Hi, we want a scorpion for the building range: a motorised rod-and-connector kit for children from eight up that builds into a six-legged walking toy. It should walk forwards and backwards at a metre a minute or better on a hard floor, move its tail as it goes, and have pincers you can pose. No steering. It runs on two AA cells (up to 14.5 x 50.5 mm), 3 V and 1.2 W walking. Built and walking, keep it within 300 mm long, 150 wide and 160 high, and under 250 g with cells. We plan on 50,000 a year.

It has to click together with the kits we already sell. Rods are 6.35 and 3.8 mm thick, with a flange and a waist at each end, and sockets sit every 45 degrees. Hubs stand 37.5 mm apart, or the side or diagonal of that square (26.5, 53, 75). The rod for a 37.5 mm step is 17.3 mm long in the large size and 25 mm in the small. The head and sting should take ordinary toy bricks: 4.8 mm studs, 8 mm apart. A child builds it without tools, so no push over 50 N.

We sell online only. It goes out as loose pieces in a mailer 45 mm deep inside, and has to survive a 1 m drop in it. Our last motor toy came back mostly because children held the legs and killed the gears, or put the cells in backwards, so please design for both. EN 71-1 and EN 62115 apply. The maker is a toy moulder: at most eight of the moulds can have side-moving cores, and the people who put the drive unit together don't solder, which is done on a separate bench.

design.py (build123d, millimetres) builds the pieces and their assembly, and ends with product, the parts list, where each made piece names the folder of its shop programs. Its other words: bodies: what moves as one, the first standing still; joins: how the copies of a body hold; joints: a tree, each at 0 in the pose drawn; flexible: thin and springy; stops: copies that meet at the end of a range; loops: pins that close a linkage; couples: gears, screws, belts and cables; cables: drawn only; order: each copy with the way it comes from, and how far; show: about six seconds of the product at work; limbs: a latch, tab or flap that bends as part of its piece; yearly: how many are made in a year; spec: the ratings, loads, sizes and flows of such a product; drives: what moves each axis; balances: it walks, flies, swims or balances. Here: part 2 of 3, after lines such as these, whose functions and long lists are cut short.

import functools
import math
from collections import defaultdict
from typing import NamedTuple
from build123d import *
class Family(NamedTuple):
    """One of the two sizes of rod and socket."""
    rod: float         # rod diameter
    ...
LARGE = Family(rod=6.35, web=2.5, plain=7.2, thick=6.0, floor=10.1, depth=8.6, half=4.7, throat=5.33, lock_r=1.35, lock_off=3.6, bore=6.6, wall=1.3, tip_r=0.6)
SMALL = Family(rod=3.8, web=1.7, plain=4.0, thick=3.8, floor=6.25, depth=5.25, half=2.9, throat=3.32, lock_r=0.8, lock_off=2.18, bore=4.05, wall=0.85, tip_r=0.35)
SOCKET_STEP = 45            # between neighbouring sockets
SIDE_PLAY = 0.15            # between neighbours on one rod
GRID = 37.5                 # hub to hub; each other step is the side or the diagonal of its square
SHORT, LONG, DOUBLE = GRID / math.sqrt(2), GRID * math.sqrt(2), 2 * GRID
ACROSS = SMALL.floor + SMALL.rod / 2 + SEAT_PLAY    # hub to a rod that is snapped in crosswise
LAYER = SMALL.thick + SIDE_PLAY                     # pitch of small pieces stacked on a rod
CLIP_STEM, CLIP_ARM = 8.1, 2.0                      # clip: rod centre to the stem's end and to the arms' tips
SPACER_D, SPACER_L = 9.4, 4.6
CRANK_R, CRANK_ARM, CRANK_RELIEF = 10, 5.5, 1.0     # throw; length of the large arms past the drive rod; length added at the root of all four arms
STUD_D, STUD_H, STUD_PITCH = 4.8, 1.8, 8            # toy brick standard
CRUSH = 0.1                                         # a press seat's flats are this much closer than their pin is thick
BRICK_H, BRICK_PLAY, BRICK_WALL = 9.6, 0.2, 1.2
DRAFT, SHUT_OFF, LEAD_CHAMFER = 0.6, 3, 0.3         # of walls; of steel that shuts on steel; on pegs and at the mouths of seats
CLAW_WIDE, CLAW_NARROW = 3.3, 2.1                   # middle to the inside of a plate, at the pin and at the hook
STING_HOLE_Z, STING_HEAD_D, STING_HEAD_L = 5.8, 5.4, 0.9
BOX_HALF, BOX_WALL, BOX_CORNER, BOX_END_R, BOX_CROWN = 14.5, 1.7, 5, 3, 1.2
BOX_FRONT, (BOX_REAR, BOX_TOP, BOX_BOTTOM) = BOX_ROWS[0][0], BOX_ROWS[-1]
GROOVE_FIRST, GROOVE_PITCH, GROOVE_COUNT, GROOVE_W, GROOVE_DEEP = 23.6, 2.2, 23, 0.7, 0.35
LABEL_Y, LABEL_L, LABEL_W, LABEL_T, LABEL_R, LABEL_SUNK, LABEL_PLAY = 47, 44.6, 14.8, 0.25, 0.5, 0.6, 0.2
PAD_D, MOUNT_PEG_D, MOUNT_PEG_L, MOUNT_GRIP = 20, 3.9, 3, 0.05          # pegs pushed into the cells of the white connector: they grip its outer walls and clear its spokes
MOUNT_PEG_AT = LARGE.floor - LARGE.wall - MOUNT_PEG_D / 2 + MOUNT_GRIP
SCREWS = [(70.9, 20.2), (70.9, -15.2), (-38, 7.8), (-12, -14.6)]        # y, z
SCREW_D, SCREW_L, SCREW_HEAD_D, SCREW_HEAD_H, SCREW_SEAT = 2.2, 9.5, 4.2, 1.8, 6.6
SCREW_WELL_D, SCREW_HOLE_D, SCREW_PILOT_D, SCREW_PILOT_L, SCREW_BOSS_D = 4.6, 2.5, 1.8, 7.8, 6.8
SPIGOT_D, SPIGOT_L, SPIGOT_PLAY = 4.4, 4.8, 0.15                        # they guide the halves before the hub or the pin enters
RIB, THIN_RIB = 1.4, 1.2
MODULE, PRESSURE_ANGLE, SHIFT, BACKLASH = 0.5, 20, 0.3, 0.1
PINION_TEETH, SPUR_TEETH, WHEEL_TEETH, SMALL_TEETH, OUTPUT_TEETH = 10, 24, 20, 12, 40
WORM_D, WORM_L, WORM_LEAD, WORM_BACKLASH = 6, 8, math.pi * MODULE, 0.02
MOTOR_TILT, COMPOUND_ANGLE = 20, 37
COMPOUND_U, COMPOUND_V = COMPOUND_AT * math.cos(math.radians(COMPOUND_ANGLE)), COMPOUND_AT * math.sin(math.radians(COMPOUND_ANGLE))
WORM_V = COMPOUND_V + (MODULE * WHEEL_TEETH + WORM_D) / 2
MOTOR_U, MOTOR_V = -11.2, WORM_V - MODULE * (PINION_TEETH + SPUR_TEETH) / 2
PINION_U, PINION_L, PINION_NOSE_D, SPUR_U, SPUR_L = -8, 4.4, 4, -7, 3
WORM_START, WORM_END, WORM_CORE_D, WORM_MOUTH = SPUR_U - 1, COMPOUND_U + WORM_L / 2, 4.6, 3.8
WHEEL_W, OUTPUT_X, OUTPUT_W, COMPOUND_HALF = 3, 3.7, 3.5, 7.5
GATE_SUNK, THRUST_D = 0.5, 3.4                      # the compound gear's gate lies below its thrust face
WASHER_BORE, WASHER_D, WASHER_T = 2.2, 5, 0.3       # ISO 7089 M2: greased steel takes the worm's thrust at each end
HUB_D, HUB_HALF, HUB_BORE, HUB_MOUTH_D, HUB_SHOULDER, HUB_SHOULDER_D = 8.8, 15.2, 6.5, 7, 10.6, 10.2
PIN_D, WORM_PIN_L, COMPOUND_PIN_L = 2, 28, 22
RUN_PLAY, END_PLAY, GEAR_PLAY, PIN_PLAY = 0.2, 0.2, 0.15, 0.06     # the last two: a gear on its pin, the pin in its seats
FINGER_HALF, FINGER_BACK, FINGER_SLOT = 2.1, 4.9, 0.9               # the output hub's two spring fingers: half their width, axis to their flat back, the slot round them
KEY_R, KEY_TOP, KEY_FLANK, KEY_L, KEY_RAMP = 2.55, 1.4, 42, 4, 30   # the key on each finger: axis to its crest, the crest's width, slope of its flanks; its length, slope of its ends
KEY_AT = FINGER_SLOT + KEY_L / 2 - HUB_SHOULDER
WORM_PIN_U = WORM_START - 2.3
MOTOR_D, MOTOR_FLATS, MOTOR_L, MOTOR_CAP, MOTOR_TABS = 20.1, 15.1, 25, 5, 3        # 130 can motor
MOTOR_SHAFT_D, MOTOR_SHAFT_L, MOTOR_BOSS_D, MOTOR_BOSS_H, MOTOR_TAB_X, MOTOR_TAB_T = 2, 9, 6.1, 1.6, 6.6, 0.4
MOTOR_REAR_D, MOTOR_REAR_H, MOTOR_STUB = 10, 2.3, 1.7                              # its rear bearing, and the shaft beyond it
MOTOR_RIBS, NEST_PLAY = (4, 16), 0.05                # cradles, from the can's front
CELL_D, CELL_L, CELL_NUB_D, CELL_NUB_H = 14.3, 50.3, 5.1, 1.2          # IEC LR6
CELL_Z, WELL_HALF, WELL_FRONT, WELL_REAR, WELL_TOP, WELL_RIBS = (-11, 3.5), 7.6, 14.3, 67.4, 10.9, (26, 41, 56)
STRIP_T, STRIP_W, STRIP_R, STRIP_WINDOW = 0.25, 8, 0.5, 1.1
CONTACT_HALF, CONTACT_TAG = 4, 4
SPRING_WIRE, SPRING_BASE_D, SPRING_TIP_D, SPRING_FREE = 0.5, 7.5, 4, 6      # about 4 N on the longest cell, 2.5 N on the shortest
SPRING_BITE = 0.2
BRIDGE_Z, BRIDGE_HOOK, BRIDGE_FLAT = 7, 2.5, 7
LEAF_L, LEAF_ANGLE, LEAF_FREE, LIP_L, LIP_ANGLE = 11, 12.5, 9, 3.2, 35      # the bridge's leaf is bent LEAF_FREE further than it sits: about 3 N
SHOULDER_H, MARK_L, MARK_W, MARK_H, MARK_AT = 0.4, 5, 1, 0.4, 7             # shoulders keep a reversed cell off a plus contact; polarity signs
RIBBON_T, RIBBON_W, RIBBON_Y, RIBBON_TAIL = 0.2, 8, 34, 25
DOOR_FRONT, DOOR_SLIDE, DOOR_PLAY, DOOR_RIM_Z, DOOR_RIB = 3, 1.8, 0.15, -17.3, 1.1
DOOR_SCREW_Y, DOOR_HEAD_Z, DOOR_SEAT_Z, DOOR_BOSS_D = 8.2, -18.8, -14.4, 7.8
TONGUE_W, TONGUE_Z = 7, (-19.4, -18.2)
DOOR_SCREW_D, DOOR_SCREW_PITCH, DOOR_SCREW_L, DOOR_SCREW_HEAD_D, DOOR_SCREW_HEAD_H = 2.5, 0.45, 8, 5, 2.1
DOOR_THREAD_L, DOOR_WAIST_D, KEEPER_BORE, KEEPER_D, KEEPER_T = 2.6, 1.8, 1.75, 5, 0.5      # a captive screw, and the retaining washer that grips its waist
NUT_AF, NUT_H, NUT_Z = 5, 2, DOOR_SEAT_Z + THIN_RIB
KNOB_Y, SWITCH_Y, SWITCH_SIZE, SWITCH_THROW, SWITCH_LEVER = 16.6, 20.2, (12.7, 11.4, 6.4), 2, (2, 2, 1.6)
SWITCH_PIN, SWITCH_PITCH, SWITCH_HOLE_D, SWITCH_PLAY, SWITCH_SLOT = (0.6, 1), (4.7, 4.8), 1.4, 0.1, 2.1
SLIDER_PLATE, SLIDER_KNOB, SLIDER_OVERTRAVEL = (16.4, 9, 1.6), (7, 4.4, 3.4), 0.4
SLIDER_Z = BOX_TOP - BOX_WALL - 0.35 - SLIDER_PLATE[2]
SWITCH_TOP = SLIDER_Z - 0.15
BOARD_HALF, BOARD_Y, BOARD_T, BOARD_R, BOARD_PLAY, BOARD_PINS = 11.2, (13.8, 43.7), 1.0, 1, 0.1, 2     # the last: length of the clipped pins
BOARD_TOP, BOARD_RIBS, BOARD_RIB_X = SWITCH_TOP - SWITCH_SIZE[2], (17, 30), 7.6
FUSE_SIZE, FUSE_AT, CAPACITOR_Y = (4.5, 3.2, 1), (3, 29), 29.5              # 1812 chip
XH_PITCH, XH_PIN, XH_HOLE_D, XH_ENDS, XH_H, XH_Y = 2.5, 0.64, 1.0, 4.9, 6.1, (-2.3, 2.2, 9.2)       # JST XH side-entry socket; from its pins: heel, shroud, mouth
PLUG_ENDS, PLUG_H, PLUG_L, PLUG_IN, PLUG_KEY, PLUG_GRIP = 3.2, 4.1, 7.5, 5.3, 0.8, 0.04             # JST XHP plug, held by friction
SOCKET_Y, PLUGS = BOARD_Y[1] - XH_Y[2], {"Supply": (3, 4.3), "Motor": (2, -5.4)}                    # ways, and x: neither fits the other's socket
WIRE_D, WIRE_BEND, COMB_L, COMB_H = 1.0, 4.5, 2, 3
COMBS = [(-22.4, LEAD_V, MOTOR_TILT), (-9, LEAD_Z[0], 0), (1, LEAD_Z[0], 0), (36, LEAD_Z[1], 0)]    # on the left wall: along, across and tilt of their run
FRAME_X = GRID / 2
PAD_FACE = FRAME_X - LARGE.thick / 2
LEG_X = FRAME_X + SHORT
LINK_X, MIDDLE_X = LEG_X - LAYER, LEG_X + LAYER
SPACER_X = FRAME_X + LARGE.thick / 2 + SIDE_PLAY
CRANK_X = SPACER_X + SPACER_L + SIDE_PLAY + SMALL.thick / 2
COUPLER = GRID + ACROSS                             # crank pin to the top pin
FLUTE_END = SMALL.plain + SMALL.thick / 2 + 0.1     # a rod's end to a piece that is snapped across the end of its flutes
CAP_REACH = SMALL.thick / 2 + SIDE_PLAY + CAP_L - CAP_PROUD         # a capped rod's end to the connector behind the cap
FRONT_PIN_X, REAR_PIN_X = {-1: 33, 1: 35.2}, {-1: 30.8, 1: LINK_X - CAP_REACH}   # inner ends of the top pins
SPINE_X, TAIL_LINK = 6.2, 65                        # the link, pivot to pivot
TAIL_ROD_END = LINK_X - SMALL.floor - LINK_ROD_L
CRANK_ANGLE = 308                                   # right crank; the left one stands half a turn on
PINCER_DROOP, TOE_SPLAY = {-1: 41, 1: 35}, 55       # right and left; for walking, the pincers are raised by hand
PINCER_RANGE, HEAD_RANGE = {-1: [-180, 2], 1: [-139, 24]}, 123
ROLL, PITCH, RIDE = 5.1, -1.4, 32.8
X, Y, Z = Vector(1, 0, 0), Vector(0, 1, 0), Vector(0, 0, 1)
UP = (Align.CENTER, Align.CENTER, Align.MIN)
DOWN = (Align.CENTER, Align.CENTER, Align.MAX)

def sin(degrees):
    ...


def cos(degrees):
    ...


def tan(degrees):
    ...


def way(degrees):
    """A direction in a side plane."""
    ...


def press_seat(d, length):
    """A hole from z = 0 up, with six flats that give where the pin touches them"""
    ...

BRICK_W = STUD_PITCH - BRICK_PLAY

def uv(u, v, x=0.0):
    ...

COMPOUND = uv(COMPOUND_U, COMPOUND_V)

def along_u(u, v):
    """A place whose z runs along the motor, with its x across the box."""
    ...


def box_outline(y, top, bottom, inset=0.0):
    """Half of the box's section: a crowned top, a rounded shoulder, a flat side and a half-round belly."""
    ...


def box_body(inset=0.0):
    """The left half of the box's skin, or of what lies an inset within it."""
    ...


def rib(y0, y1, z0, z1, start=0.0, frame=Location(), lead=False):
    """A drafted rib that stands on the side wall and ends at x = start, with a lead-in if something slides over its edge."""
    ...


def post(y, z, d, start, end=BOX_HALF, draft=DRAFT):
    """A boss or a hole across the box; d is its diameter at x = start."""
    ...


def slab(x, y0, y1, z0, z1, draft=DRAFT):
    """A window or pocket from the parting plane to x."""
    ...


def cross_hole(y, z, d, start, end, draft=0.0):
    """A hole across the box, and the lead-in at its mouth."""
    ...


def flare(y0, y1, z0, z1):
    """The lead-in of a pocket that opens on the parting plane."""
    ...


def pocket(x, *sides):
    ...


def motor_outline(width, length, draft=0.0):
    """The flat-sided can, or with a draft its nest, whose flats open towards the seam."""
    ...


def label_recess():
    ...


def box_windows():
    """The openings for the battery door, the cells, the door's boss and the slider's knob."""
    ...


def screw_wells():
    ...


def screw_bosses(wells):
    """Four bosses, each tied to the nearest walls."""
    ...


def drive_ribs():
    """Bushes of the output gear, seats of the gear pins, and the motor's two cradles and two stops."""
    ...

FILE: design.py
def drive_seats(pressed):
    """The gear pin is pressed lightly into one half, where it stands upright while the other is put on."""
    start, end, nest = COMPOUND_HALF + END_PLAY, COMPOUND_PIN_L / 2 + (0 if pressed else END_PLAY), MOTOR_FLATS / 2 + 3 * NEST_PLAY
    hole, lead_in = cross_hole(COMPOUND.Y, COMPOUND.Z, PIN_D + PIN_PLAY, start, end)
    return [*cross_hole(0, 0, HUB_D + RUN_PLAY, HUB_SHOULDER + END_PLAY, PAD_FACE), lead_in,
            Plane(COMPOUND + X * start, x_dir=Y, z_dir=X) * press_seat(PIN_D + CRUSH / 2, end - start) if pressed else hole,
            along_u(MOTOR_U + NEST_PLAY, MOTOR_V) * motor_outline(MOTOR_D + 2 * NEST_PLAY, MOTOR_L + 2 * NEST_PLAY, DRAFT),
            Rot(MOTOR_TILT, 0, 0) * flare(MOTOR_U - MOTOR_L + RIB, MOTOR_U - RIB, MOTOR_V - nest, MOTOR_V + nest),
            along_u(MOTOR_U, MOTOR_V) * Solid.make_cylinder((MOTOR_BOSS_D + RUN_PLAY) / 2, MOTOR_BOSS_H + RIB),
            along_u(WORM_PIN_U - END_PLAY, WORM_V) * Solid.make_cylinder((PIN_D + PIN_PLAY) / 2, WORM_PIN_L + 2 * END_PLAY)]


def well_ribs():
    """The battery well, a shoulder beside each plus contact, and the seat and the nut's pocket for the door."""
    front, lap, nut, beside = DOOR_FRONT - DOOR_SLIDE, RIB / 2, NUT_AF / 2 + THIN_RIB, STRIP_W / 2 + RUN_PLAY
    shoulders = [(WELL_FRONT - lap, FRONT_FACE + SHOULDER_H, CELL_Z[1]), (REAR_FACE - SHOULDER_H, WELL_REAR + lap, CELL_Z[0])]
    return [rib(WELL_FRONT - RIB, WELL_FRONT, DOOR_RIM_Z, WELL_TOP + RIB, lead=True), rib(WELL_REAR, WELL_REAR + RIB, BOX_BOTTOM, WELL_TOP + RIB, lead=True),
            rib(WELL_FRONT - lap, WELL_REAR + lap, WELL_TOP, WELL_TOP + RIB), *[rib(y, y + RIB, BOX_BOTTOM, WELL_TOP + lap, CELL_D / 2 + RUN_PLAY) for y in WELL_RIBS],
            *[rib(y0, y1, z - lap, z + lap, beside) for y0, y1, z in shoulders],
            rib(front - RIB, WELL_FRONT - lap, DOOR_SEAT_Z, NUT_Z), rib(front - RIB, front, BOX_BOTTOM, NUT_Z - lap),
            rib(DOOR_SCREW_Y - nut, WELL_FRONT - lap, NUT_Z - lap, NUT_Z + NUT_H + THIN_RIB)]


def polarity_signs(plus_y, minus_y, z0, z1):
    with BuildPart() as signs:
        with BuildSketch(Plane.XY.offset(z0)):
            with Locations((0, plus_y), (0, minus_y)):
                Rectangle(MARK_L, MARK_W)
            with Locations((0, plus_y)):
                Rectangle(MARK_W, MARK_L)
        extrude(amount=z1 - z0)
    return signs.part


def well_seats():
    """The nut's pocket, the hole of its screw, the slot of the door's tongue, the ribbon's channel, the upper cell's signs and the windows of the contacts."""
    nut, ribbon = (NUT_AF + RUN_PLAY) / 2, RIBBON_W / 2 + RUN_PLAY
    strips = [(WELL_FRONT - RIB, BRIDGE_Z), *[(WELL_REAR, z + CONTACT_HALF) for z in CELL_Z]]
    return [*pocket(nut / cos(30) + NEST_PLAY, DOOR_SCREW_Y - nut, DOOR_SCREW_Y + nut, NUT_Z, NUT_Z + NUT_H + DOOR_PLAY),
            slab(BOX_HALF - 3 * BOX_WALL, DOOR_SCREW_Y - NUT_AF / 2, DOOR_SCREW_Y + NUT_AF / 2, NUT_Z + NUT_H / 4, NUT_Z + NUT_H),  # cored out behind the nut
            Solid.make_cylinder(DOOR_SCREW_D / 2 + RUN_PLAY, DOOR_SCREW_L, Plane((0, DOOR_SCREW_Y, DOOR_SEAT_Z - RIB))),
            slab(TONGUE_W / 2 + DOOR_PLAY, WELL_REAR - 1, WELL_REAR + RIB + END_PLAY, TONGUE_Z[0] - NEST_PLAY, TONGUE_Z[1] + DOOR_PLAY, 0),
            slab(CELL_D / 3, RIBBON_Y - ribbon, RIBBON_Y + ribbon, CELL_Z[1], WELL_TOP + RIBBON_T),
            polarity_signs(WELL_FRONT + MARK_AT, WELL_REAR - MARK_AT, WELL_TOP - MARK_H, WELL_TOP + MARK_H),
            *[cut for y, z in strips for cut in pocket((STRIP_W + RUN_PLAY) / 2, y - END_PLAY, y + RIB + END_PLAY, z, z + STRIP_WINDOW)]]


def board_ribs():
    """On the well's roof: two ribs that are slotted for the switch board's edge, and a stop at each of its ends."""
    foot, (front, rear) = WELL_TOP + RIB / 2, BOARD_Y
    return [*[rib(y - THIN_RIB / 2, y + THIN_RIB / 2, foot, BOARD_TOP + RIB, BOARD_RIB_X) for y in BOARD_RIBS],
            *[rib(y + s * BOARD_PLAY, y + s * (BOARD_PLAY + THIN_RIB), foot, BOARD_TOP, BOARD_RIB_X, lead=True) for y, s in ((front, -1), (rear, 1))]]


def board_slots():
    sides = [(y - THIN_RIB, y + THIN_RIB, BOARD_TOP - BOARD_T - BOARD_PLAY / 2, BOARD_TOP + BOARD_PLAY) for y in BOARD_RIBS]
    return [Pos(BOARD_RIB_X, 0) * cut for slot in sides for cut in pocket(BOARD_HALF + BOARD_PLAY - BOARD_RIB_X, *slot)]


def combs():
    """Pairs of teeth between which the motor's leads are pressed: they lie on the wall, 3.9 clear of the gears and 12 below the seam."""
    gap = WIRE_D / 2 + COMB_H * tan(DRAFT)
    return [rib(-COMB_L / 2, COMB_L / 2, s * gap, s * (gap + THIN_RIB), BOX_HALF - BOX_WALL - COMB_H, Rot(0, 0, tilt) * Pos(u, v), lead=True) for u, v, tilt in COMBS for s in (1, -1)]


def housing(wells):
    """A half of the motor box on +X. The one with wells takes the screws' heads, the other their threads. Its inside is"""
    with BuildPart() as room:
        add(box_body(BOX_WALL))
        add([*screw_bosses(wells), *drive_ribs(), *well_ribs(), *board_ribs(), *([] if wells else combs())], mode=Mode.SUBTRACT)
    with BuildPart() as groove:
        path = Wire(box_outline(GROOVE_FIRST, BOX_TOP, BOX_BOTTOM))
        with BuildSketch(Plane(path @ 0, x_dir=Y, z_dir=path % 0)):
            Polygon((0, -GROOVE_DEEP), (GROOVE_W, GROOVE_DEEP), (-GROOVE_W, GROOVE_DEEP), align=None)
        sweep(path=path)
    with BuildPart() as part:
        add(box_body())
        with Locations(*[(0, k * GROOVE_PITCH, 0) for k in range(GROOVE_COUNT)]):
            add(groove.part, mode=Mode.SUBTRACT)
        add(room.part, mode=Mode.SUBTRACT)
        add(post(0, 0, PAD_D, BOX_HALF - BOX_WALL / 2, PAD_FACE, 0))
        with Locations(*[Plane(X * PAD_FACE + way(a) * MOUNT_PEG_AT, z_dir=X) for a in range(0, 360, 2 * SOCKET_STEP)]):
            Cylinder(MOUNT_PEG_D / 2, MOUNT_PEG_L, align=UP)
        chamfer(part.edges().group_by(Axis.X)[-1], LEAD_CHAMFER)
        add([*drive_seats(pressed=not wells), *well_seats(), *board_slots(), *box_windows(), label_recess()], mode=Mode.SUBTRACT)
        if wells:
            add(screw_wells(), mode=Mode.SUBTRACT)
            add([post(y, z, SCREW_HOLE_D, 0, SCREW_SEAT, 0) for y, z in SCREWS], mode=Mode.SUBTRACT)
            add([cut for y, z in SCREWS for cut in cross_hole(y, z, SPIGOT_D + SPIGOT_PLAY, 0, SPIGOT_L + NEST_PLAY, DRAFT)], mode=Mode.SUBTRACT)
        else:
            add([post(y, z, SPIGOT_D, 0, -SPIGOT_L, -DRAFT) for y, z in SCREWS])
            chamfer(part.edges().group_by(Axis.X)[0], LEAD_CHAMFER)
            add([post(y, z, SCREW_PILOT_D, -SPIGOT_L, SCREW_PILOT_L, -DRAFT) for y, z in SCREWS], mode=Mode.SUBTRACT)
    return part.part


def make_left_housing():
    return housing(wells=False)


def make_right_housing():
    half = housing(wells=True)
    with BuildPart() as part:
        add(half.mirror(Plane.YZ))
    return part.part


def make_label():
    with BuildPart() as part:
        with BuildSketch():
            RectangleRounded(LABEL_L, LABEL_W, LABEL_R)
        extrude(amount=LABEL_T)
    return part.part


def belly(inset, y0, y1):
    return Solid.make_cylinder(BOX_HALF - inset, y1 - y0, Plane((0, y0, BOX_BOTTOM + BOX_HALF), z_dir=Y))


def make_battery_door():
    """A strip of the belly, with a tongue at the rear, the lower cell's signs inside, and at the front a boss in which the loosened screw hangs by its washer"""
    rear, floor = WELL_REAR - DOOR_PLAY, BOX_BOTTOM + BOX_WALL - 0.7
    with BuildPart() as part:
        add(belly(0, DOOR_FRONT, rear))
        add(belly(BOX_WALL, DOOR_FRONT, rear), mode=Mode.SUBTRACT)
        with Locations((0, 0, DOOR_RIM_Z - DOOR_PLAY)):
            Box(2 * (WELL_HALF - DOOR_PLAY), 4 * BOX_REAR, BOX_HALF, align=DOWN, mode=Mode.INTERSECT)
        with BuildSketch(Plane.XY.offset(DOOR_SEAT_Z)):
            with Locations((0, DOOR_SCREW_Y)):
                Circle(DOOR_BOSS_D / 2)
        extrude(amount=floor - DOOR_SEAT_Z, taper=-DRAFT)
        with Locations((0, (WELL_RIBS[0] + WELL_RIBS[-1]) / 2, floor)):  # carries the lower cell
            Box(DOOR_RIB, WELL_RIBS[-1] - WELL_RIBS[0], CELL_Z[0] - (CELL_D + RUN_PLAY) / 2 - floor, align=UP)
        with Locations((0, WELL_REAR - 1, TONGUE_Z[0])):
            Box(TONGUE_W, 2 + 2 * RIB, TONGUE_Z[1] - TONGUE_Z[0], align=UP)
        add(polarity_signs(WELL_REAR - MARK_AT, WELL_FRONT + MARK_AT, floor, BOX_BOTTOM + BOX_WALL + MARK_H))
        with Locations((0, DOOR_SCREW_Y, DOOR_HEAD_Z)):
            Cylinder(DOOR_SCREW_HEAD_D / 2 + RUN_PLAY, 2 * BOX_WALL, align=DOWN, mode=Mode.SUBTRACT)
            Cylinder((DOOR_SCREW_D + RUN_PLAY) / 2, THIN_RIB, align=UP, mode=Mode.SUBTRACT)
        with BuildSketch(Plane.XY.offset(DOOR_SEAT_Z)):
            with Locations((0, DOOR_SCREW_Y)):
                Circle(KEEPER_D / 2 + RUN_PLAY)
        extrude(amount=DOOR_HEAD_Z + THIN_RIB - DOOR_SEAT_Z, taper=DRAFT, mode=Mode.SUBTRACT)
    return part.part


def make_slider():
    """The switch's knob; its plate lies on z = 0 and reaches back over the lever."""
    top, lever = SLIDER_PLATE[2] + SLIDER_KNOB[2], SWITCH_Y - KNOB_Y
    with BuildPart() as part:
        with Locations((0, lever + SWITCH_LEVER[1] / 2 + RIB)):
            Box(*SLIDER_PLATE, align=(Align.CENTER, Align.MAX, Align.MIN))
        with BuildSketch(Plane.XY.offset(SLIDER_PLATE[2])):
            RectangleRounded(*SLIDER_KNOB[:2], 0.6)
        extrude(amount=SLIDER_KNOB[2], taper=DRAFT)
        with Locations((0, 0, top)):
            with GridLocations(SLIDER_KNOB[0] / 3.2, 1, 3, 1):  # ridges for the thumb
                Cylinder(0.5, SLIDER_KNOB[1] - 1, rotation=(90, 0, 0))
        with BuildSketch():
            RectangleRounded(SLIDER_KNOB[0] - 2 * RIB, SLIDER_KNOB[1] - 2 * RIB, 0.3)
        extrude(amount=top - RIB, taper=DRAFT, mode=Mode.SUBTRACT)
        with Locations((0, lever)):
            Box(SWITCH_LEVER[0] + RUN_PLAY, SWITCH_LEVER[1] + RUN_PLAY, SLIDER_PLATE[2], align=UP, mode=Mode.SUBTRACT)
    return part.part


# ---------------------------------------------------------------- gears, all
def teeth(count, shift=0.0, thin=0.0, addendum=1.0):
    """An involute wheel with a tooth on +X; thin is the backlash that comes off each tooth."""
    pitch = MODULE * count / 2
    base, tip, root = pitch * cos(PRESSURE_ANGLE), pitch + MODULE * (addendum + shift), pitch - MODULE * (1.25 - shift)
    involute = lambda a: math.tan(a) - a
    half = (MODULE * (math.pi / 2 + 2 * shift * tan(PRESSURE_ANGLE)) - thin) / count / MODULE + involute(math.radians(PRESSURE_ANGLE))
    start = max(base, root)
    flank = [(r, half - involute(math.acos(base / r))) for r in (start, (3 * start + 2 * tip) / 5, tip)]
    at = lambda r, a: (r * math.cos(a), r * math.sin(a))
    tooth = [Edge.make_three_point_arc(*[at(r, s * a) for r, a in flank]) for s in (1, -1)]
    tooth += [Edge.make_line(at(root, s * half), at(base, s * half)) for s in (1, -1) if root < base]
    tooth += [Edge.make_line(at(tip, flank[-1][1]), at(tip, -flank[-1][1])), Edge.make_line(at(root, flank[0][1]), at(root, 2 * math.pi / count - flank[0][1]))]
    wheel = Face(Wire([edge.rotate(Axis.Z, 360 * k / count) for k in range(count) for edge in tooth]))
    return wheel if wheel.normal_at().Z > 0 else -wheel


def make_pinion():
    """It is pressed on until the shaft's end meets the anvil on which its nose stands."""
    length = MOTOR_U + MOTOR_SHAFT_L - PINION_U
    with BuildPart() as part:
        extrude(teeth(PINION_TEETH, SHIFT, addendum=0.95), amount=PINION_L)
        Cylinder(PINION_NOSE_D / 2, length, align=UP)
        add(press_seat(MOTOR_SHAFT_D, length), mode=Mode.SUBTRACT)
        Cone(MOTOR_SHAFT_D / 2 + LEAD_CHAMFER, MOTOR_SHAFT_D / 2 - LEAD_CHAMFER, 2 * LEAD_CHAMFER, align=UP, mode=Mode.SUBTRACT)
    return part.part


def make_worm_gear():
    """The spur wheel and the single-start, right-hand worm in one; z is u."""
    start, root, tip = WORM_END - WORM_L, WORM_D / 2 - 1.25 * MODULE, WORM_D / 2 + MODULE
    width = lambda r: (WORM_LEAD / 2 + WORM_BACKLASH) / 2 + (r - WORM_D / 2) * tan(PRESSURE_ANGLE)
    with BuildPart() as groove:
        with BuildSketch(Plane.XZ):
            Polygon((root, -width(root)), (tip + 0.1, -width(tip + 0.1)), (tip + 0.1, width(tip + 0.1)), (root, width(root)), align=None)
        sweep(path=Helix(WORM_LEAD, WORM_LEAD, WORM_D / 2, mode=Mode.PRIVATE), is_frenet=True)
    with BuildPart() as part:
        with Locations((0, 0, start)):
            Cylinder(tip, WORM_L, rotation=(0, 0, 90), align=UP)
        chamfer(part.edges().filter_by(GeomType.CIRCLE), tip - WORM_CORE_D / 2)
        for turn in range(-4, 4):
            add(Pos(0, 0, COMPOUND_U + turn * WORM_LEAD) * groove.part, mode=Mode.SUBTRACT)
        with Locations((0, 0, WORM_START)):
            Cylinder(WORM_CORE_D / 2, start - WORM_START, align=UP)
        extrude(Plane.XY.offset(SPUR_U) * teeth(SPUR_TEETH, -SHIFT, BACKLASH, addendum=1.05), amount=SPUR_L)
        add(worm_bore(), mode=Mode.SUBTRACT)
    return part.part


def worm_bore():
    """Runs on its pin, with a lead-in at each end."""
    r, mouth = (PIN_D + GEAR_PLAY) / 2, (PIN_D + GEAR_PLAY + RUN_PLAY) / 2
    with BuildPart() as bore:
        with BuildSketch(Plane.XZ):
            Polygon((0, WORM_START), (mouth, WORM_START), (r, WORM_START + WORM_MOUTH), (r, WORM_END - WORM_MOUTH), (mouth, WORM_END), (0, WORM_END), align=None)
        revolve(axis=Axis.Z)
    return bore.part


def make_compound_gear():
    """The worm wheel and the pinion of the last stage; z is x."""
    with BuildPart() as part:
        extrude(teeth(WHEEL_TEETH, thin=BACKLASH), amount=WHEEL_W / 2, both=True)
        extrude(Plane.XY.offset(WHEEL_W / 2) * teeth(SMALL_TEETH, SHIFT), amount=COMPOUND_HALF - GATE_SUNK - WHEEL_W / 2)
        Cylinder(THRUST_D / 2, COMPOUND_HALF, align=UP)
        with Locations((0, 0, -WHEEL_W / 2)):
            Cone(WORM_CORE_D / 2 - 0.1, WORM_CORE_D / 2, COMPOUND_HALF - WHEEL_W / 2, align=DOWN)
        Cylinder((PIN_D + GEAR_PLAY) / 2, 2 * COMPOUND_HALF, mode=Mode.SUBTRACT)
        chamfer(part.faces().sort_by(Axis.Z)[-1].inner_wires()[0].edges(), LEAD_CHAMFER)  # this end goes on to the pin
    return part.part


def hub_bore():
    """Narrowest at the keys; it widens to a lead-in at each mouth."""
    drafted = lambda s: HUB_BORE / 2 + abs(s * HUB_SHOULDER - KEY_AT) * tan(DRAFT)
    end = lambda s: [(drafted(s), s * HUB_SHOULDER), (HUB_MOUTH_D / 2, s * (HUB_HALF - 0.1)), (HUB_MOUTH_D / 2 + 0.1, s * HUB_HALF), (0, s * HUB_HALF)]
    with BuildPart() as bore:
        with BuildSketch(Plane.XZ):
            Polygon((HUB_BORE / 2, KEY_AT), *end(1), *end(-1)[::-1], align=None)
        revolve(axis=Axis.Z)
    return bore.part


def hub_key():
    """Its flanks drive the edges of a flute; a rod's round end lifts it by the ramps."""
    high = HUB_BORE / 2 + 0.05 - KEY_R
    with BuildPart() as key:
        for x, width, length in ((KEY_R, KEY_TOP, KEY_L - 2 * high / tan(KEY_RAMP)), (KEY_R + high, KEY_TOP + 2 * high / tan(KEY_FLANK), KEY_L)):
            with BuildSketch(Plane((x, 0, KEY_AT), x_dir=Y, z_dir=X)):
                Rectangle(width, length)
        loft(ruled=True)
    return key.part


def make_output_gear():
    """The last wheel on a hollow hub; z is x. Two keys on spring fingers let any large rod through, drive it by its flutes, and are the slip clutch."""
    lean, root = tan(DRAFT), OUTPUT_X
    with BuildPart() as window:  # frees a finger on three sides, and flattens its back
        with BuildSketch(Plane.YZ) as slot:
            with Locations((0, root)):
                Rectangle(2 * (FINGER_HALF + FINGER_SLOT), root + HUB_SHOULDER, align=(Align.CENTER, Align.MAX))
                Rectangle(2 * FINGER_HALF, root + HUB_SHOULDER - FINGER_SLOT, align=(Align.CENTER, Align.MAX), mode=Mode.SUBTRACT)
            fillet(slot.vertices().group_by(Axis.Y)[-1], FINGER_SLOT / 3)
        extrude(amount=HUB_SHOULDER_D)
        with Locations((FINGER_BACK, 0, root)):
            Box(HUB_D, 2 * FINGER_HALF + FINGER_SLOT, root + HUB_SHOULDER, align=(Align.MIN, Align.CENTER, Align.MAX))
    with BuildPart() as part:
        with BuildSketch(Plane.XZ):
            outside = lambda s: [(HUB_SHOULDER_D / 2 - (s > 0) * (HUB_SHOULDER - root) * lean, s * HUB_SHOULDER), (HUB_D / 2, s * HUB_SHOULDER),
                                 (HUB_D / 2 - (HUB_HALF - HUB_SHOULDER) * lean, s * (HUB_HALF - 0.3)), (HUB_D / 2 - 0.3, s * HUB_HALF), (0, s * HUB_HALF)]
            Polygon((HUB_SHOULDER_D / 2, root), *outside(1), *outside(-1)[::-1], align=None)
        revolve(axis=Axis.Z)
        with BuildSketch(Plane.XY.offset(OUTPUT_X)):
            add(teeth(OUTPUT_TEETH, -SHIFT, BACKLASH, addendum=1.05))
        extrude(amount=OUTPUT_W)
        with BuildSketch(Plane.XY.offset(OUTPUT_X + OUTPUT_W)):  # cored down to the web
            Circle(MODULE * OUTPUT_TEETH / 2 - 2)
            Circle(HUB_SHOULDER_D / 2 + 0.1, mode=Mode.SUBTRACT)
        extrude(amount=RIB - OUTPUT_W, taper=2 * DRAFT, mode=Mode.SUBTRACT)
        add(hub_bore(), mode=Mode.SUBTRACT)
        with PolarLocations(0, 2):
            add(window.part, mode=Mode.SUBTRACT)
            add(hub_key())
    return part.part


# ---------------------------------------------------------------- contacts and board
def strip(start, heading, moves):
    """A bent strip in the side plane. moves: straight lengths, and (angle,) or (angle, preload) for bends, positive from y towards z."""
    at, r = Vector(*start), STRIP_R + STRIP_T / 2
    ahead = lambda a: Vector(cos(a), sin(a))
    with BuildPart() as part:
        with BuildSketch(Plane.YZ):
            with BuildLine():
                ends = [(at, heading)]
                for move in moves:
                    if isinstance(move, tuple):
                        turn = math.copysign(90, move[0])
                        centre = at + ahead(heading + turn) * r
                        for side in (STRIP_R, STRIP_R + STRIP_T):
                            ThreePointArc(*[centre + ahead(heading - turn + move[0] * k / 2) * side for k in range(3)])
                        heading += move[0]
                        at = centre + ahead(heading - turn) * r
                    else:
                        for s in (90, -90):
                            Line(at + ahead(heading + s) * STRIP_T / 2, at + ahead(heading + s) * STRIP_T / 2 + ahead(heading) * move)
                        at += ahead(heading) * move
                for point, a in (*ends, (at, heading)):
                    Line(point + ahead(a + 90) * STRIP_T / 2, point + ahead(a - 90) * STRIP_T / 2)
            make_face()
        extrude(amount=STRIP_W / 2, both=True)
    return part.part


STRIP_SPAN = RIB + 0.1 - 2 * STRIP_R        # flat between the two bends that straddle a wall
CONTACT_MOVES = [CONTACT_TAG, (90,), STRIP_SPAN, (90,), 2 * CONTACT_HALF]
BRIDGE_MOVES = [BRIDGE_HOOK, (-90,), STRIP_SPAN, (-90,), BRIDGE_FLAT, (LEAF_ANGLE, LEAF_FREE), LEAF_L, (-LEAF_ANGLE - LIP_ANGLE,), LIP_L]
HOOK_Y, TAG_Y = WELL_FRONT - RIB - NEST_PLAY - STRIP_T / 2, WELL_REAR + RIB + NEST_PLAY + STRIP_T / 2
FRONT_FACE, REAR_FACE = WELL_FRONT + NEST_PLAY + STRIP_T, WELL_REAR - NEST_PLAY - STRIP_T


def make_contact_plate():
    """Hangs on the well's rear wall: a solder tag outside, and inside a plate for the lower cell's plus, or for the spring at the upper cell's minus."""
    return strip((0, CONTACT_TAG), -90, CONTACT_MOVES)


def make_bridge_contact():
    """Hangs on the well's front wall. The upper cell's plus bears on its flat, and the crest of its leaf on the middle of the lower cell's minus."""
    return strip((0, BRIDGE_HOOK), -90, BRIDGE_MOVES)


def xh_pins(ways):
    """Across a socket, from its middle; the first is pin 1."""
    return [((ways - 1) / 2 - k) * XH_PITCH for k in range(ways)]

def make_switch_board():
    """Carries the switch, the fuse, the motor's capacitor and both sockets."""
    with BuildPart() as part:
        with BuildSketch():
            with Locations((0, sum(BOARD_Y) / 2)):
                RectangleRounded(2 * BOARD_HALF, BOARD_Y[1] - BOARD_Y[0], BOARD_R)
            with Locations((0, SWITCH_Y)):
                with GridLocations(*SWITCH_PITCH, 3, 2):
                    Circle(SWITCH_HOLE_D / 2, mode=Mode.SUBTRACT)
            with Locations(*[(x + pin_x, SOCKET_Y) for ways, x in PLUGS.values() for pin_x in xh_pins(ways)]):
                Circle(XH_HOLE_D / 2, mode=Mode.SUBTRACT)
        extrude(amount=BOARD_T)
    return part.part


# ---------------------------------------------------------------- bought pieces
def make_motor():
    with BuildPart() as motor:
        add(motor_outline(MOTOR_D, MOTOR_L - MOTOR_CAP))
        fillet(motor.faces().sort_by(Axis.Z)[-1].edges(), 0.9)
        add(Pos(0, 0, MOTOR_CAP - MOTOR_L) * motor_outline(MOTOR_D - 1, MOTOR_CAP))
        Cylinder(MOTOR_BOSS_D / 2, MOTOR_BOSS_H, align=UP)
        Cylinder(MOTOR_SHAFT_D / 2 + 0.02, 2 * MOTOR_BOSS_H + 2, mode=Mode.SUBTRACT)
        with Locations((0, 0, -MOTOR_L)):
            Cylinder(MOTOR_REAR_D / 2, MOTOR_REAR_H, align=DOWN)
            Cylinder(MOTOR_SHAFT_D / 2, MOTOR_REAR_H + MOTOR_STUB, align=DOWN)
            with Locations((-MOTOR_TAB_X, 0), (MOTOR_TAB_X, 0)):
                Box(MOTOR_TAB_T, 2, MOTOR_TABS, align=DOWN)
    return motor.part


def make_motor_shaft():
    with BuildPart() as shaft:
        with Locations((0, 0, MOTOR_SHAFT_L)):
            Cylinder(MOTOR_SHAFT_D / 2, MOTOR_SHAFT_L + MOTOR_BOSS_H + 0.9, align=DOWN)
        chamfer(shaft.edges().group_by(Axis.Z)[-1], 0.2)
    return shaft.part


def pin(length):
    with BuildPart() as part:
        Cylinder(PIN_D / 2, length, align=UP)
        chamfer(part.edges().filter_by(GeomType.CIRCLE), 0.2)
    return part.part


def make_worm_pin():
    return pin(WORM_PIN_L)


def make_gear_pin():
    return pin(COMPOUND_PIN_L)


def washer(hole, outside, thick):
    with BuildPart() as part:
        Cylinder(outside / 2, thick, align=UP)
        Cylinder(hole / 2, thick, align=UP, mode=Mode.SUBTRACT)
    return part.part


def make_thrust_washer():
    return washer(WASHER_BORE, WASHER_D, WASHER_T)


def make_retaining_washer():
    return washer(KEEPER_BORE, KEEPER_D, KEEPER_T)


def make_cell():
    with BuildPart() as part:
        Cylinder(CELL_D / 2, CELL_L - CELL_NUB_H, align=UP)
        chamfer(part.edges().filter_by(GeomType.CIRCLE), 0.4)
        Cylinder(CELL_NUB_D / 2, CELL_L, align=UP)
    return part.part


def make_cell_spring():
    base, tip, fitted = SPRING_BASE_D / 2, SPRING_TIP_D / 2, REAR_FACE - FRONT_FACE - CELL_L + SPRING_BITE
    with BuildPart() as part:
        with BuildSketch(Plane.XZ):
            Polygon((base - SPRING_WIRE, 0), (base, 0), (tip, fitted), (tip - SPRING_WIRE, fitted), align=None)
        revolve(axis=Axis.Z)
    return part.part


def pan_head(d, length, head_d, head_h, point):
    with BuildPart() as part:
        Cylinder(head_d / 2, head_h, align=UP)
        fillet(part.edges().sort_by(Axis.Z)[-1], head_h / 2)
        Cylinder(d / 2, length - point, align=DOWN)
        with Locations((0, 0, point - length)):
            Cone(max(d / 2 - point / 2, 0.2), d / 2, point, align=DOWN)
        with Locations((0, 0, head_h)):
            for a in (0, 90):
                Box(head_d / 2, d / 4, head_h / 2, rotation=(0, 0, a), align=DOWN, mode=Mode.SUBTRACT)
    return part.part


def make_housing_screw():
    return pan_head(SCREW_D, SCREW_L, SCREW_HEAD_D, SCREW_HEAD_H, 0.8 * SCREW_D)


def make_door_screw():
    """Threaded at its tip only: once out of the nut it drops clear of the seat, and can't be wound out of the door."""
    with BuildPart() as part:
        add(pan_head(DOOR_SCREW_D, DOOR_SCREW_L, DOOR_SCREW_HEAD_D, DOOR_SCREW_HEAD_H, 0.3))
        with BuildSketch():
            Circle(DOOR_SCREW_D)
            Circle(DOOR_WAIST_D / 2, mode=Mode.SUBTRACT)
        extrude(amount=DOOR_THREAD_L - DOOR_SCREW_L, mode=Mode.SUBTRACT)
    return part.part


def make_door_nut():
    with BuildPart() as part:
        with BuildSketch():
            RegularPolygon(NUT_AF / 2, 6, major_radius=False)
            Circle(DOOR_SCREW_D / 2, mode=Mode.SUBTRACT)
        extrude(amount=NUT_H)
    return part.part


def make_switch():
    """Its top lies on z = 0, with a slot for the lever; six pins stand under it."""
    with BuildPart() as part:
        Box(*SWITCH_SIZE, align=DOWN)
        Box(SWITCH_LEVER[0] + 2 * SWITCH_THROW, SWITCH_LEVER[1] + SWITCH_PLAY, SWITCH_SLOT, align=DOWN, mode=Mode.SUBTRACT)
        with Locations((0, 0, -SWITCH_SIZE[2])):
            with GridLocations(*SWITCH_PITCH, 3, 2):
                Box(*SWITCH_PIN, BOARD_PINS, align=DOWN)
    return part.part


def make_switch_lever():
    with BuildPart() as part:
        with Locations((0, 0, SWITCH_LEVER[2])):
            Box(*SWITCH_LEVER[:2], SWITCH_LEVER[2] + SWITCH_SLOT - NEST_PLAY, align=DOWN)
    return part.part


def make_fuse():
    with BuildPart() as part:
        Box(*FUSE_SIZE, align=UP)
    return part.part


def xh_plug(ways, grip=PLUG_GRIP):
    """As it sits in its socket; the two ribs on top are its key."""
    span, start = (ways - 1) * XH_PITCH, (Align.CENTER, Align.MIN, Align.CENTER)
    with BuildPart() as part:
        with Locations((0, XH_Y[2] - PLUG_IN, XH_H / 2)):
            Box(span + PLUG_ENDS + grip, PLUG_L, PLUG_H + grip, align=start)
            with Locations(*[(s * span / 2, 0, PLUG_H / 2) for s in (1, -1)]):
                Box(PLUG_KEY, PLUG_L, PLUG_KEY, align=start)
    return part.part


def xh_socket(ways):
    """Stands on z = 0 with its pins' row on the origin; its mouth opens to +Y."""
    width, (heel, shroud, front), start = (ways - 1) * XH_PITCH + XH_ENDS, XH_Y, (Align.CENTER, Align.MIN, Align.MIN)
    with BuildPart() as part:
        with Locations((0, shroud)):
            Box(width, front - shroud, XH_H, align=start)
        with Locations(*[(s * (width - PLUG_KEY) / 2, heel) for s in (1, -1)]):
            Box(PLUG_KEY, shroud - heel, XH_H / 2, align=start)
        with Locations(*[(x, -XH_PIN / 2, -BOARD_PINS) for x in xh_pins(ways)]):
            Box(XH_PIN, XH_PIN, BOARD_PINS + XH_H / 2, align=start)
            with Locations((0, 0, BOARD_PINS + XH_H / 2)):
                Box(XH_PIN, shroud + XH_PIN, XH_PIN, align=start)
        add(xh_plug(ways, 0), mode=Mode.SUBTRACT)
    return part.part


def make_supply_socket():
    return xh_socket(PLUGS["Supply"][0])


def make_supply_plug():
    return xh_plug(PLUGS["Supply"][0])


def make_motor_socket():
    return xh_socket(PLUGS["Motor"][0])


def make_motor_plug():
    return xh_plug(PLUGS["Motor"][0])


# ---------------------------------------------------------------- the linkage
def meet(a, reach_a, b, reach_b):
    """The upper of the two points in a side plane that lie at these distances from a and b."""
    span = (b - a).length
    along = (span ** 2 + reach_a ** 2 - reach_b ** 2) / (2 * span)
    ahead = (b - a) / span
    points = [a + ahead * along + X.cross(ahead) * s * math.sqrt(reach_a ** 2 - along ** 2) for s in (1, -1)]
    return max(points, key=lambda p: p.Z)


def bearing(v):
    return math.degrees(math.atan2(v.Z, v.Y))


SIDES = {"right": -1, "left": 1}
REAR_HIP, FRONT_HIP, TAIL_ROOT = Y * LONG, Y * -LONG, Y * (LONG + GRID)
PINCER_BAR = FRONT_HIP + way(135) * ACROSS
EYE_BAR = PINCER_BAR + way(45) * (CLIP_STEM + SMALL.floor)
THROW = {-1: CRANK_ANGLE, 1: CRANK_ANGLE - 180}
CRANK_PIN = {s: way(a) * CRANK_R for s, a in THROW.items()}
REAR_TOP = {s: meet(p, COUPLER, REAR_HIP, GRID) for s, p in CRANK_PIN.items()}
FRONT_TOP = {s: meet(p, COUPLER, FRONT_HIP, GRID) for s, p in CRANK_PIN.items()}
TAIL_LEVER = way(90) * SHORT + way(315) * ACROSS        # root to cross rod, with the tail upright
TAIL_PIN = meet(TAIL_ROOT, TAIL_LEVER.length, REAR_TOP[1], TAIL_LINK)
TAIL_LEAN = bearing(TAIL_PIN - TAIL_ROOT) - bearing(TAIL_LEVER)
STANCE = Pos(0, 0, RIDE) * Rot(PITCH, ROLL, 0)

# ---------------------------------------------------------------- putting it together
PLACES, BODIES, JOINS, JOINTS, LOOPS = defaultdict(list), defaultdict(list), [], [], []


class Hub(NamedTuple):
    """A placed connector."""
    name: str
    at: Vector
    normal: Vector
    family: Family


def world(point):
    return list((STANCE * Pos(point)).position)


def aim(direction):
    return list((STANCE * Pos(Vector(direction).normalized())).position - STANCE.position)


def put(piece, body, place=Location()):
    PLACES[piece].append(STANCE * place)
    BODIES[body].append(name := f"{piece}-{len(PLACES[piece])}")
    return name


def join(a, b, how="snap"):
    JOINS.append([getattr(a, "name", a), getattr(b, "name", b), how])


def step(copies, side=None, travel=12):
    names = [getattr(c, "name", c) for c in (copies if isinstance(copies, list) else [copies])]
    return {"put": names} | ({} if side is None else {"from": aim(side), "travel": travel})


def path(copy, *moves):
    """A step of several straight moves, from the copy's place outward."""
    return {"put": [getattr(copy, "name", copy)], "path": [[v * move.length for v in aim(move)] for move in moves]}


def group(name, steps, side, travel):
    return [{"group": name, "steps": steps}, step(f"@{name}", side, travel)]


def hinge(name, on, moves, at, axis=X, **more):
    JOINTS.append({"name": name, "type": "hinge", "on": on, "moves": moves, "at": world(at), "axis": aim(axis), **more})


def loop(a, b, at):
    LOOPS.append({"between": [a, b], "at": world(at), "axis": aim(X)})


def oriented(at, x_dir, z_dir):
    return Location(Plane(at, x_dir=x_dir, z_dir=z_dir))


def hub(piece, body, at, first, toward, family=SMALL):
    """A connector whose first socket points along first, and whose others follow on the side of toward."""
    normal = first.cross(toward).normalized()
    return Hub(put(piece, body, oriented(at, first, normal)), at, normal, family)


def side_hub(piece, body, at, first, family=SMALL):
    return hub(piece, body, at, way(first), way(first + 90), family)


def strut(piece, body, start, *ends, toward=None, normal=None):
    """A rod that is snapped into a socket of start, and into the hubs at its other end."""
    ahead = (ends[0].at - start.at if toward is None else toward).normalized()
    name = put(piece, body, oriented(start.at + ahead * start.family.floor, ahead, start.normal if normal is None else normal))
    for end in (start, *ends):
        join(name, end)
    return name


def cross_rod(piece, body, at, start_x, socket, *holders, outward=1):
    """A rod across the body from start_x, with its flutes set for sockets at this angle."""
    name = put(piece, body, oriented(at + X * start_x, X * outward, way(socket + 135)))
    for holder in holders:
        join(name, holder)
    return name


def clip(body, rod_name, at, stem, axis=X):
    name = put("Clip", body, oriented(at, -stem, axis))
    join(name, rod_name)
    return name


def end_cap(body, rod_name, at, outward):
    name = put("End cap", body, Location(Plane(at, z_dir=outward)))
    join(name, rod_name)
    return name


def meshed(tooth, count, toward, mate_count):
    """Where a tooth of the mating wheel stands, given a tooth of this one and the angle from this centre to the mate's."""
    return toward + 180 + 180 / mate_count - (tooth - toward) * count / mate_count


def motor_box():
    left = put("Left housing", "frame")
    right = put("Right housing", "frame")
    compound_turn = meshed(CRANK_ANGLE, OUTPUT_TEETH, bearing(COMPOUND), SMALL_TEETH)
    worm_turn = (compound_turn - MOTOR_TILT - 90) * WHEEL_TEETH + 90
    output = put("Output gear", "crank", oriented((0, 0, 0), way(CRANK_ANGLE), X))
    gear_pin = put("Gear pin", "frame", oriented(COMPOUND - X * COMPOUND_PIN_L / 2, Y, X))
    compound = put("Compound gear", "compound gear", oriented(COMPOUND, way(compound_turn), X))
    worm_pin = put("Worm pin", "frame", along_u(WORM_PIN_U, WORM_V))
    worm = put("Worm gear", "worm gear", along_u(0, WORM_V) * Rot(0, 0, worm_turn))
    motor = put("Motor", "frame", along_u(MOTOR_U, MOTOR_V))
    shaft = put("Motor shaft", "rotor", along_u(MOTOR_U, MOTOR_V))
    pinion = put("Pinion", "rotor", along_u(PINION_U, MOTOR_V) * Rot(0, 0, meshed(worm_turn, SPUR_TEETH, -90, PINION_TEETH)))
    washers = [put("Thrust washer", "frame", along_u(at, WORM_V)) for at in (WORM_START - END_PLAY + NEST_PLAY - WASHER_T, WORM_END + END_PLAY - NEST_PLAY)]
    plus, minus = [put("Contact plate", "frame", Pos(0, TAG_Y, z + CONTACT_HALF) * Rot(180, 0, 0)) for z in CELL_Z]
    spring = put("Cell spring", "frame", oriented((0, REAR_FACE, CELL_Z[1]), X, -Y))
    bridge = put("Bridge contact", "frame", Pos(0, HOOK_Y, BRIDGE_Z) * Rot(180, 0, 0))
    board = put("Switch board", "frame", Pos(0, 0, BOARD_TOP - BOARD_T))
    fuse = put("Fuse", "frame", Pos(*FUSE_AT, BOARD_TOP))
    sockets, plugs = [[put(f"{name} {half}", "frame", Pos(x, SOCKET_Y, BOARD_TOP)) for name, (_, x) in PLUGS.items()] for half in ("socket", "plug")]
    switch = put("Switch", "frame", Pos(0, SWITCH_Y, SWITCH_TOP))
    lever = put("Switch lever", "slider", Pos(0, SWITCH_Y, SWITCH_TOP))
    slider = put("Slider", "slider", Pos(0, KNOB_Y, SLIDER_Z))
    nut = put("Door nut", "frame", Pos(0, DOOR_SCREW_Y, NUT_Z))
    screws = [put("Housing screw", "frame", oriented((-SCREW_SEAT, y, z), Y, -X)) for y, z in SCREWS]
    label = put("Label", "frame", Pos(0, LABEL_Y, BOX_TOP - LABEL_SUNK) * Rot(0, 0, 90))
    upper = put("Cell", "frame", oriented((0, FRONT_FACE + CELL_L, CELL_Z[1]), X, -Y))
    lower = put("Cell", "frame", oriented((0, REAR_FACE - CELL_L, CELL_Z[0]), X, Y))
    door = put("Battery door", "frame")
    door_screw = put("Door screw", "frame", oriented((0, DOOR_SCREW_Y, DOOR_HEAD_Z), X, -Z))
    keeper = put("Retaining washer", "frame", Pos(0, DOOR_SCREW_Y, DOOR_HEAD_Z + THIN_RIB))
    for a, b, how in ((pinion, shaft, "press"), (gear_pin, left, "press"), (keeper, door_screw, "press"), (spring, minus, "solder"), (label, left, "glue"), (label, right, "glue"),
                      *[(part, board, "solder") for part in (fuse, switch, *sockets)], *[(plug, socket, "press") for plug, socket in zip(plugs, sockets)]):
        join(a, b, how)
    hinge("crank", "frame", "crank", Vector())
    hinge("compound gear", "frame", "compound gear", COMPOUND)
    hinge("worm gear", "frame", "worm gear", uv(0, WORM_V), way(MOTOR_TILT))
    hinge("rotor", "frame", "rotor", uv(MOTOR_U, MOTOR_V), way(MOTOR_TILT))
    JOINTS.append({"name": "switch", "type": "slide", "on": "frame", "moves": "slider", "at": world((0, SWITCH_Y, SWITCH_TOP)), "axis": aim(X),
                   "range": [-SWITCH_THROW, SWITCH_THROW], "holds_by": [lever, switch]})
    u = way(MOTOR_TILT)
    # the motor and the two terminals come with their leads and plugs on: nothing is soldered in the box
    return [step(left), step([output, gear_pin, nut, bridge, plus], -X, 45), *group("minus terminal", [step(minus), step(spring, -Y)], -X, 20), step(compound, -X, 30),
            *group("motor and worm", [step([motor, shaft]), step(pinion, u), step(washers[0], u), step(worm, u), step(washers[1], u), step(worm_pin, u, 30)], -X, 30),
            *group("switch board", [step(board), step([fuse, *sockets], Z), step([switch, lever], Z), step(slider, Z)], -X, 30),
            step(plugs, Y, 8), step(right, -X, 30), step(screws, -X, 25), step(label, Z),
            # each cell is tilted in, its flat end against its spring
            step(upper, -Z, 40), step(lower, -Z, 30), {"group": "door", "steps": [step(door), step(keeper, Z)]},
            path("@door", -Y * (DOOR_SLIDE - DOOR_PLAY), -Z * 12), step(door_screw, -Z)]


def side_frame(side, s):
    """A truss of large pieces on the box's pegs, with a hip of two slotted connectors at each end, and the tail's bearing behind."""
    at, out = X * s * FRAME_X, X * s
    centre = side_hub("Large eight-way", "frame", at, 0, LARGE)
    shoulder = side_hub("Large four-way", "frame", at + way(45) * GRID, 180, LARGE)
    cheek = side_hub("Large four-way", "frame", at + way(135) * GRID, 225, LARGE)
    rear = side_hub("Blue seven-way", "frame", at + REAR_HIP, 180)
    rear_flat = hub("Blue four-way", "frame", rear.at, Y, out)
    front = side_hub("Grey seven-way", "frame", at + FRONT_HIP, 0)
    front_flat = hub("Grey seven-way", "frame", front.at, -Y, X)
    tail_bearing = side_hub("Four-way", "frame", at + TAIL_ROOT, 45)
    join(rear, rear_flat)
    join(front, front_flat)
    join(centre, f"{side.capitalize()} housing-1", "press")
    spokes = [strut("Lime adaptor", "frame", centre, rear), strut("Lime adaptor", "frame", centre, front),
              strut("Large green rod", "frame", centre, shoulder), strut("Large green rod", "frame", centre, cheek)]
    rim = [strut("Large white rod", "frame", shoulder, cheek), strut("Red adaptor", "frame", shoulder, rear, normal=out), strut("Red adaptor", "frame", cheek, front, normal=out)]
    boom = strut("Yellow rod", "frame", rear_flat, tail_bearing, normal=X)
    steps = [step(centre), step(spokes, -X), step([shoulder, cheek, rear, front], X), step(rim, -X, 20), step(front_flat, -Y, 25),
             *group(f"{side} boom", [step(rear_flat), step(boom, Z), step(tail_bearing, out)], Y, 25)]
    return group(f"{side} frame", steps, out, 30), front, front_flat, rear_flat


def rocker(body, hip, s, top, toe=False):
    """A front or rear leg: it turns with its black rod in the hip's outer socket. A rear one has a clip for a toe."""
    out, up = X * s, (top + X * s * FRAME_X - hip.at).normalized()
    knee = hub("Five-way", body, hip.at + out * SHORT, up, -out)
    eye = hub("End connector", body, top + out * LEG_X, -up, X.cross(up))
    splay = out * sin(TOE_SPLAY) + X.cross(up) * cos(TOE_SPLAY)
    axle, thigh = strut("Black rod", body, knee, hip), strut("Yellow rod", body, knee, eye)
    shin = strut("Yellow rod", body, knee, toward=-up, normal=splay + up.cross(splay) if toe else None)
    steps = [step(knee), step([axle, thigh, shin], knee.normal), step(eye, out)]
    if toe:
        steps.append(step(clip(body, shin, knee.at - up * (GRID - SMALL.floor - FLUTE_END), splay, up), splay))
    hinge(body, "frame", body, hip.at)
    return [{"group": body, "steps": steps}, path(f"@{body}", -Z * SMALL.depth * 1.2, out * GRID)], eye


def coupler(body, low, top, s, inner_x):
    """From a connector on the crank pin to a cross rod that runs through the eye of a leg."""
    a = bearing(top - low.at)
    head = side_hub("Straight connector", body, X * low.at.X + top - way(a) * ACROSS, a)
    bar = strut("Yellow rod", body, low, head)
    top_pin = cross_rod("Yellow rod", body, top, s * inner_x, a, head, outward=s)
    hinge(body, "crank", body, low.at)
    return [step(top_pin, X * s, GRID), step(head, -way(a), 8), step(bar, X * s)], top_pin, a


def legs(side, s, front_hip, rear_hip):
    """One side's crank, its three legs and the front link."""
    out, a, p = X * s, THROW[s], CRANK_PIN[s]
    middle, link, front, rear = f"{side} middle leg", f"{side} front link", f"{side} front leg", f"{side} rear leg"
    spacer = put("Spacer", "crank", oriented(out * (SPACER_X + SPACER_L / 2), Y, X))
    crank = put("Crank", "crank", oriented(out * CRANK_X, way(a), X))
    join(crank, "Drive rod-1")
    crank_pin = cross_rod("Grey rod", "crank", p, s * (CRANK_X - FLUTE_END), a, crank, outward=s)
    sleeve = put("Sleeve", "crank", oriented(p + out * (CRANK_X + LINK_X) / 2, Y, X))
    steps = [step(spacer, out, 25), step(crank, way(a), 20), step(crank_pin, way(a), 8), step(sleeve, out, 35)]

    low = side_hub("End connector", link, p + out * LINK_X, bearing(FRONT_TOP[s] - p))
    link_steps, front_pin, link_angle = coupler(link, low, FRONT_TOP[s], s, FRONT_PIN_X[s])
    front_steps, front_eye = rocker(front, front_hip, s, FRONT_TOP[s])
    loop(link, front, front_eye.at)
    stem = way(link_angle - 90) if s < 0 else way(link_angle + 180)
    steps += [step(low, out, 30), *front_steps, *link_steps, step(clip(link, front_pin, FRONT_TOP[s] + out * MIDDLE_X, stem), stem)]

    lean = bearing(REAR_TOP[s] - p)
    ankle = hub("Four-way", middle, p + out * MIDDLE_X, way(lean), way(lean - 90))
    foot = hub("End connector", middle, ankle.at + way(lean - 135) * SHORT, way(lean + 45), X)
    shank = strut("Black rod", middle, ankle, foot)
    middle_steps, rear_pin, _ = coupler(middle, ankle, REAR_TOP[s], s, REAR_PIN_X[s])
    rear_steps, rear_eye = rocker(rear, rear_hip, s, REAR_TOP[s], toe=True)
    loop(middle, rear, rear_eye.at)
    steps += [*rear_steps, step(ankle, out, 25), step(shank, out), step(foot, foot.normal), *middle_steps]
    if s < 0:
        steps.append(step(clip(middle, rear_pin, REAR_TOP[s] + out * LINK_X, way(lean + 180)), way(lean + 180)))
    else:
        steps.append(step(clip("crank", crank_pin, p + out * (MIDDLE_X + LAYER), way(a - 90)), way(a - 90)))
    return steps, rear_pin


def tail(top_pin):
    """Two trussed spines on an axle, the stinger between their tops, and the link that rocks them."""
    w = lambda a: way(a + TAIL_LEAN)
    node = lambda piece, at, first: side_hub(piece, "tail", at, first + TAIL_LEAN)
    spines, levers, tops = [], [], []
    for s in (-1, 1):
        root = node("Four-way", TAIL_ROOT + X * s * SPINE_X, 45)
        heel = node("Four-way", root.at + w(45) * GRID, 90)
        lever = node("Four-way", root.at + w(90) * SHORT, 225)
        belly_node = node("Four-way", heel.at + w(135) * SHORT, 270)
        neck = node("Four-way", heel.at + w(90) * GRID, 135)
        top = node("Straight connector", neck.at + w(135) * SHORT, 135)
        rods = [strut(piece, "tail", a, b) for piece, a, b in (("Yellow rod", root, heel), ("Black rod", root, lever), ("Black rod", lever, heel), ("Black rod", heel, belly_node),
                                                               ("Yellow rod", heel, neck), ("Black rod", belly_node, neck), ("Black rod", neck, top))]
        spines.append([step(heel), step([rods[k] for k in (0, 2, 3, 4)], X), step([root, lever, belly_node, neck], X), step([rods[k] for k in (1, 5, 6)], X), step(top, X)])
        levers.append(lever)
        tops.append(top)
    summit = Vector(0, tops[0].at.Y, tops[0].at.Z) + w(135) * ACROSS
    top_rod = cross_rod("Yellow rod", "tail", summit, SMALL.floor - GRID / 2, 135 + TAIL_LEAN, *tops)
    lever_rod = cross_rod("Lever rod", "tail", TAIL_PIN, TAIL_ROD_END, 315 + TAIL_LEAN, *levers)
    crown = node("Four-way", summit + w(135) * ACROSS, 180)
    join(crown, top_rod)
    sting_pin = strut("Stinger pin", "tail", crown, toward=w(180))
    seat = oriented(crown.at + w(180) * (SMALL.floor + SMALL.depth + BRICK_W / 2) - w(90) * STING_HOLE_Z, X, w(90))
    brick = put("Stinger brick", "tail", seat)
    slopes = [put("Stinger slope", "tail", seat * Pos(s * STUD_PITCH / 2, 0, BRICK_H)) for s in (-1, 1)]
    for other in (sting_pin, *slopes):
        join(other, brick, "press")
    steps = [*spines[0], {"group": "left spine", "steps": spines[1]}, step(top_rod, w(135)), step("@left spine", w(315), 6), path(lever_rod, w(315) * (SMALL.depth + SIDE_PLAY), X * LONG),
             step(crown, w(135)), *group("stinger", [step(brick), step(sting_pin, w(180), 16), *[step(slope, w(90)) for slope in slopes]], X, 25)]
    hinge("tail", "frame", "tail", TAIL_ROOT)

    axle = cross_rod("Red rod", "tail axle", TAIL_ROOT, -FRAME_X - CAP_REACH, 0)
    axle_cap = end_cap("tail axle", axle, TAIL_ROOT - X * (FRAME_X + SMALL.thick / 2 + SIDE_PLAY), -X)
    # clips keep the loose axle in the frame and the tail on its middle
    keepers = [clip("tail axle", axle, TAIL_ROOT + X * x, -Z) for x in (LAYER - FRAME_X, -SPINE_X - LAYER, SPINE_X + LAYER)]
    hinge("tail axle", "frame", "tail axle", TAIL_ROOT)

    ahead = (REAR_TOP[1] - TAIL_PIN).normalized()
    corner = hub("Corner connector", "tail link", TAIL_PIN + X * LINK_X, -X, ahead)
    eye = hub("End connector", "tail link", REAR_TOP[1] + X * LINK_X, -ahead, X.cross(ahead))
    link = strut("Link rod", "tail link", corner, eye, toward=ahead, normal=ahead.cross(X))
    join(corner, lever_rod)
    eye_cap = end_cap("left middle leg", top_pin, REAR_TOP[1] + X * (LINK_X - SMALL.thick / 2 - SIDE_PLAY), -X)
    hinge("tail link", "tail", "tail link", corner.at)
    loop("left middle leg", "tail link", eye.at)
    return [*group("tail", steps, Y + Z, 50), step(axle, -X, 70), step(axle_cap, -X), step(keepers, -Z), step(corner, Z), step(link, corner.normal * corner.normal.Z, 20),
            path(eye, -X * 12, Z * 30), path(eye_cap, -X * 12, Z * 30)]


def pincer(side, s, bar):
    """A wrist on the end of the bar, two fingers and their claws; it is set by hand."""
    body, ahead, out = f"{side} pincer", way(180 + PINCER_DROOP[s]), X * s
    splay = (ahead + out).normalized()
    wrist = hub("Four-way", body, PINCER_BAR + out * GRID, -out, ahead)
    outer = hub("Four-way", body, wrist.at + splay * GRID, -splay, ahead)
    inner = hub("Four-way", body, wrist.at + ahead * SHORT, -ahead, splay)
    rods = [strut("Yellow rod", body, wrist, outer), strut("Black rod", body, wrist, inner)]
    steps = [step(wrist), step(rods, wrist.normal), step([outer, inner], wrist.normal)]
    up, claws = way(90 + PINCER_DROOP[s]), []
    for finger, along, mouth in ((inner, splay, out - ahead), (outer, ahead, -out)):
        claw = put("Claw", body, oriented(finger.at + along * ACROSS - up * (CLAW_WIDE - SMALL.thick / 2 - SIDE_PLAY), along, along.cross(mouth)))
        join(claw, finger)
        claws.append(path(claw, along * (SMALL.depth + SIDE_PLAY), up * 15))
    join(wrist, bar)
    hinge(body, "frame", body, wrist.at, range=PINCER_RANGE[s], holds_by=[wrist.name, bar], lifted=s > 0)
    return [*group(body, steps, up, 40), *claws]
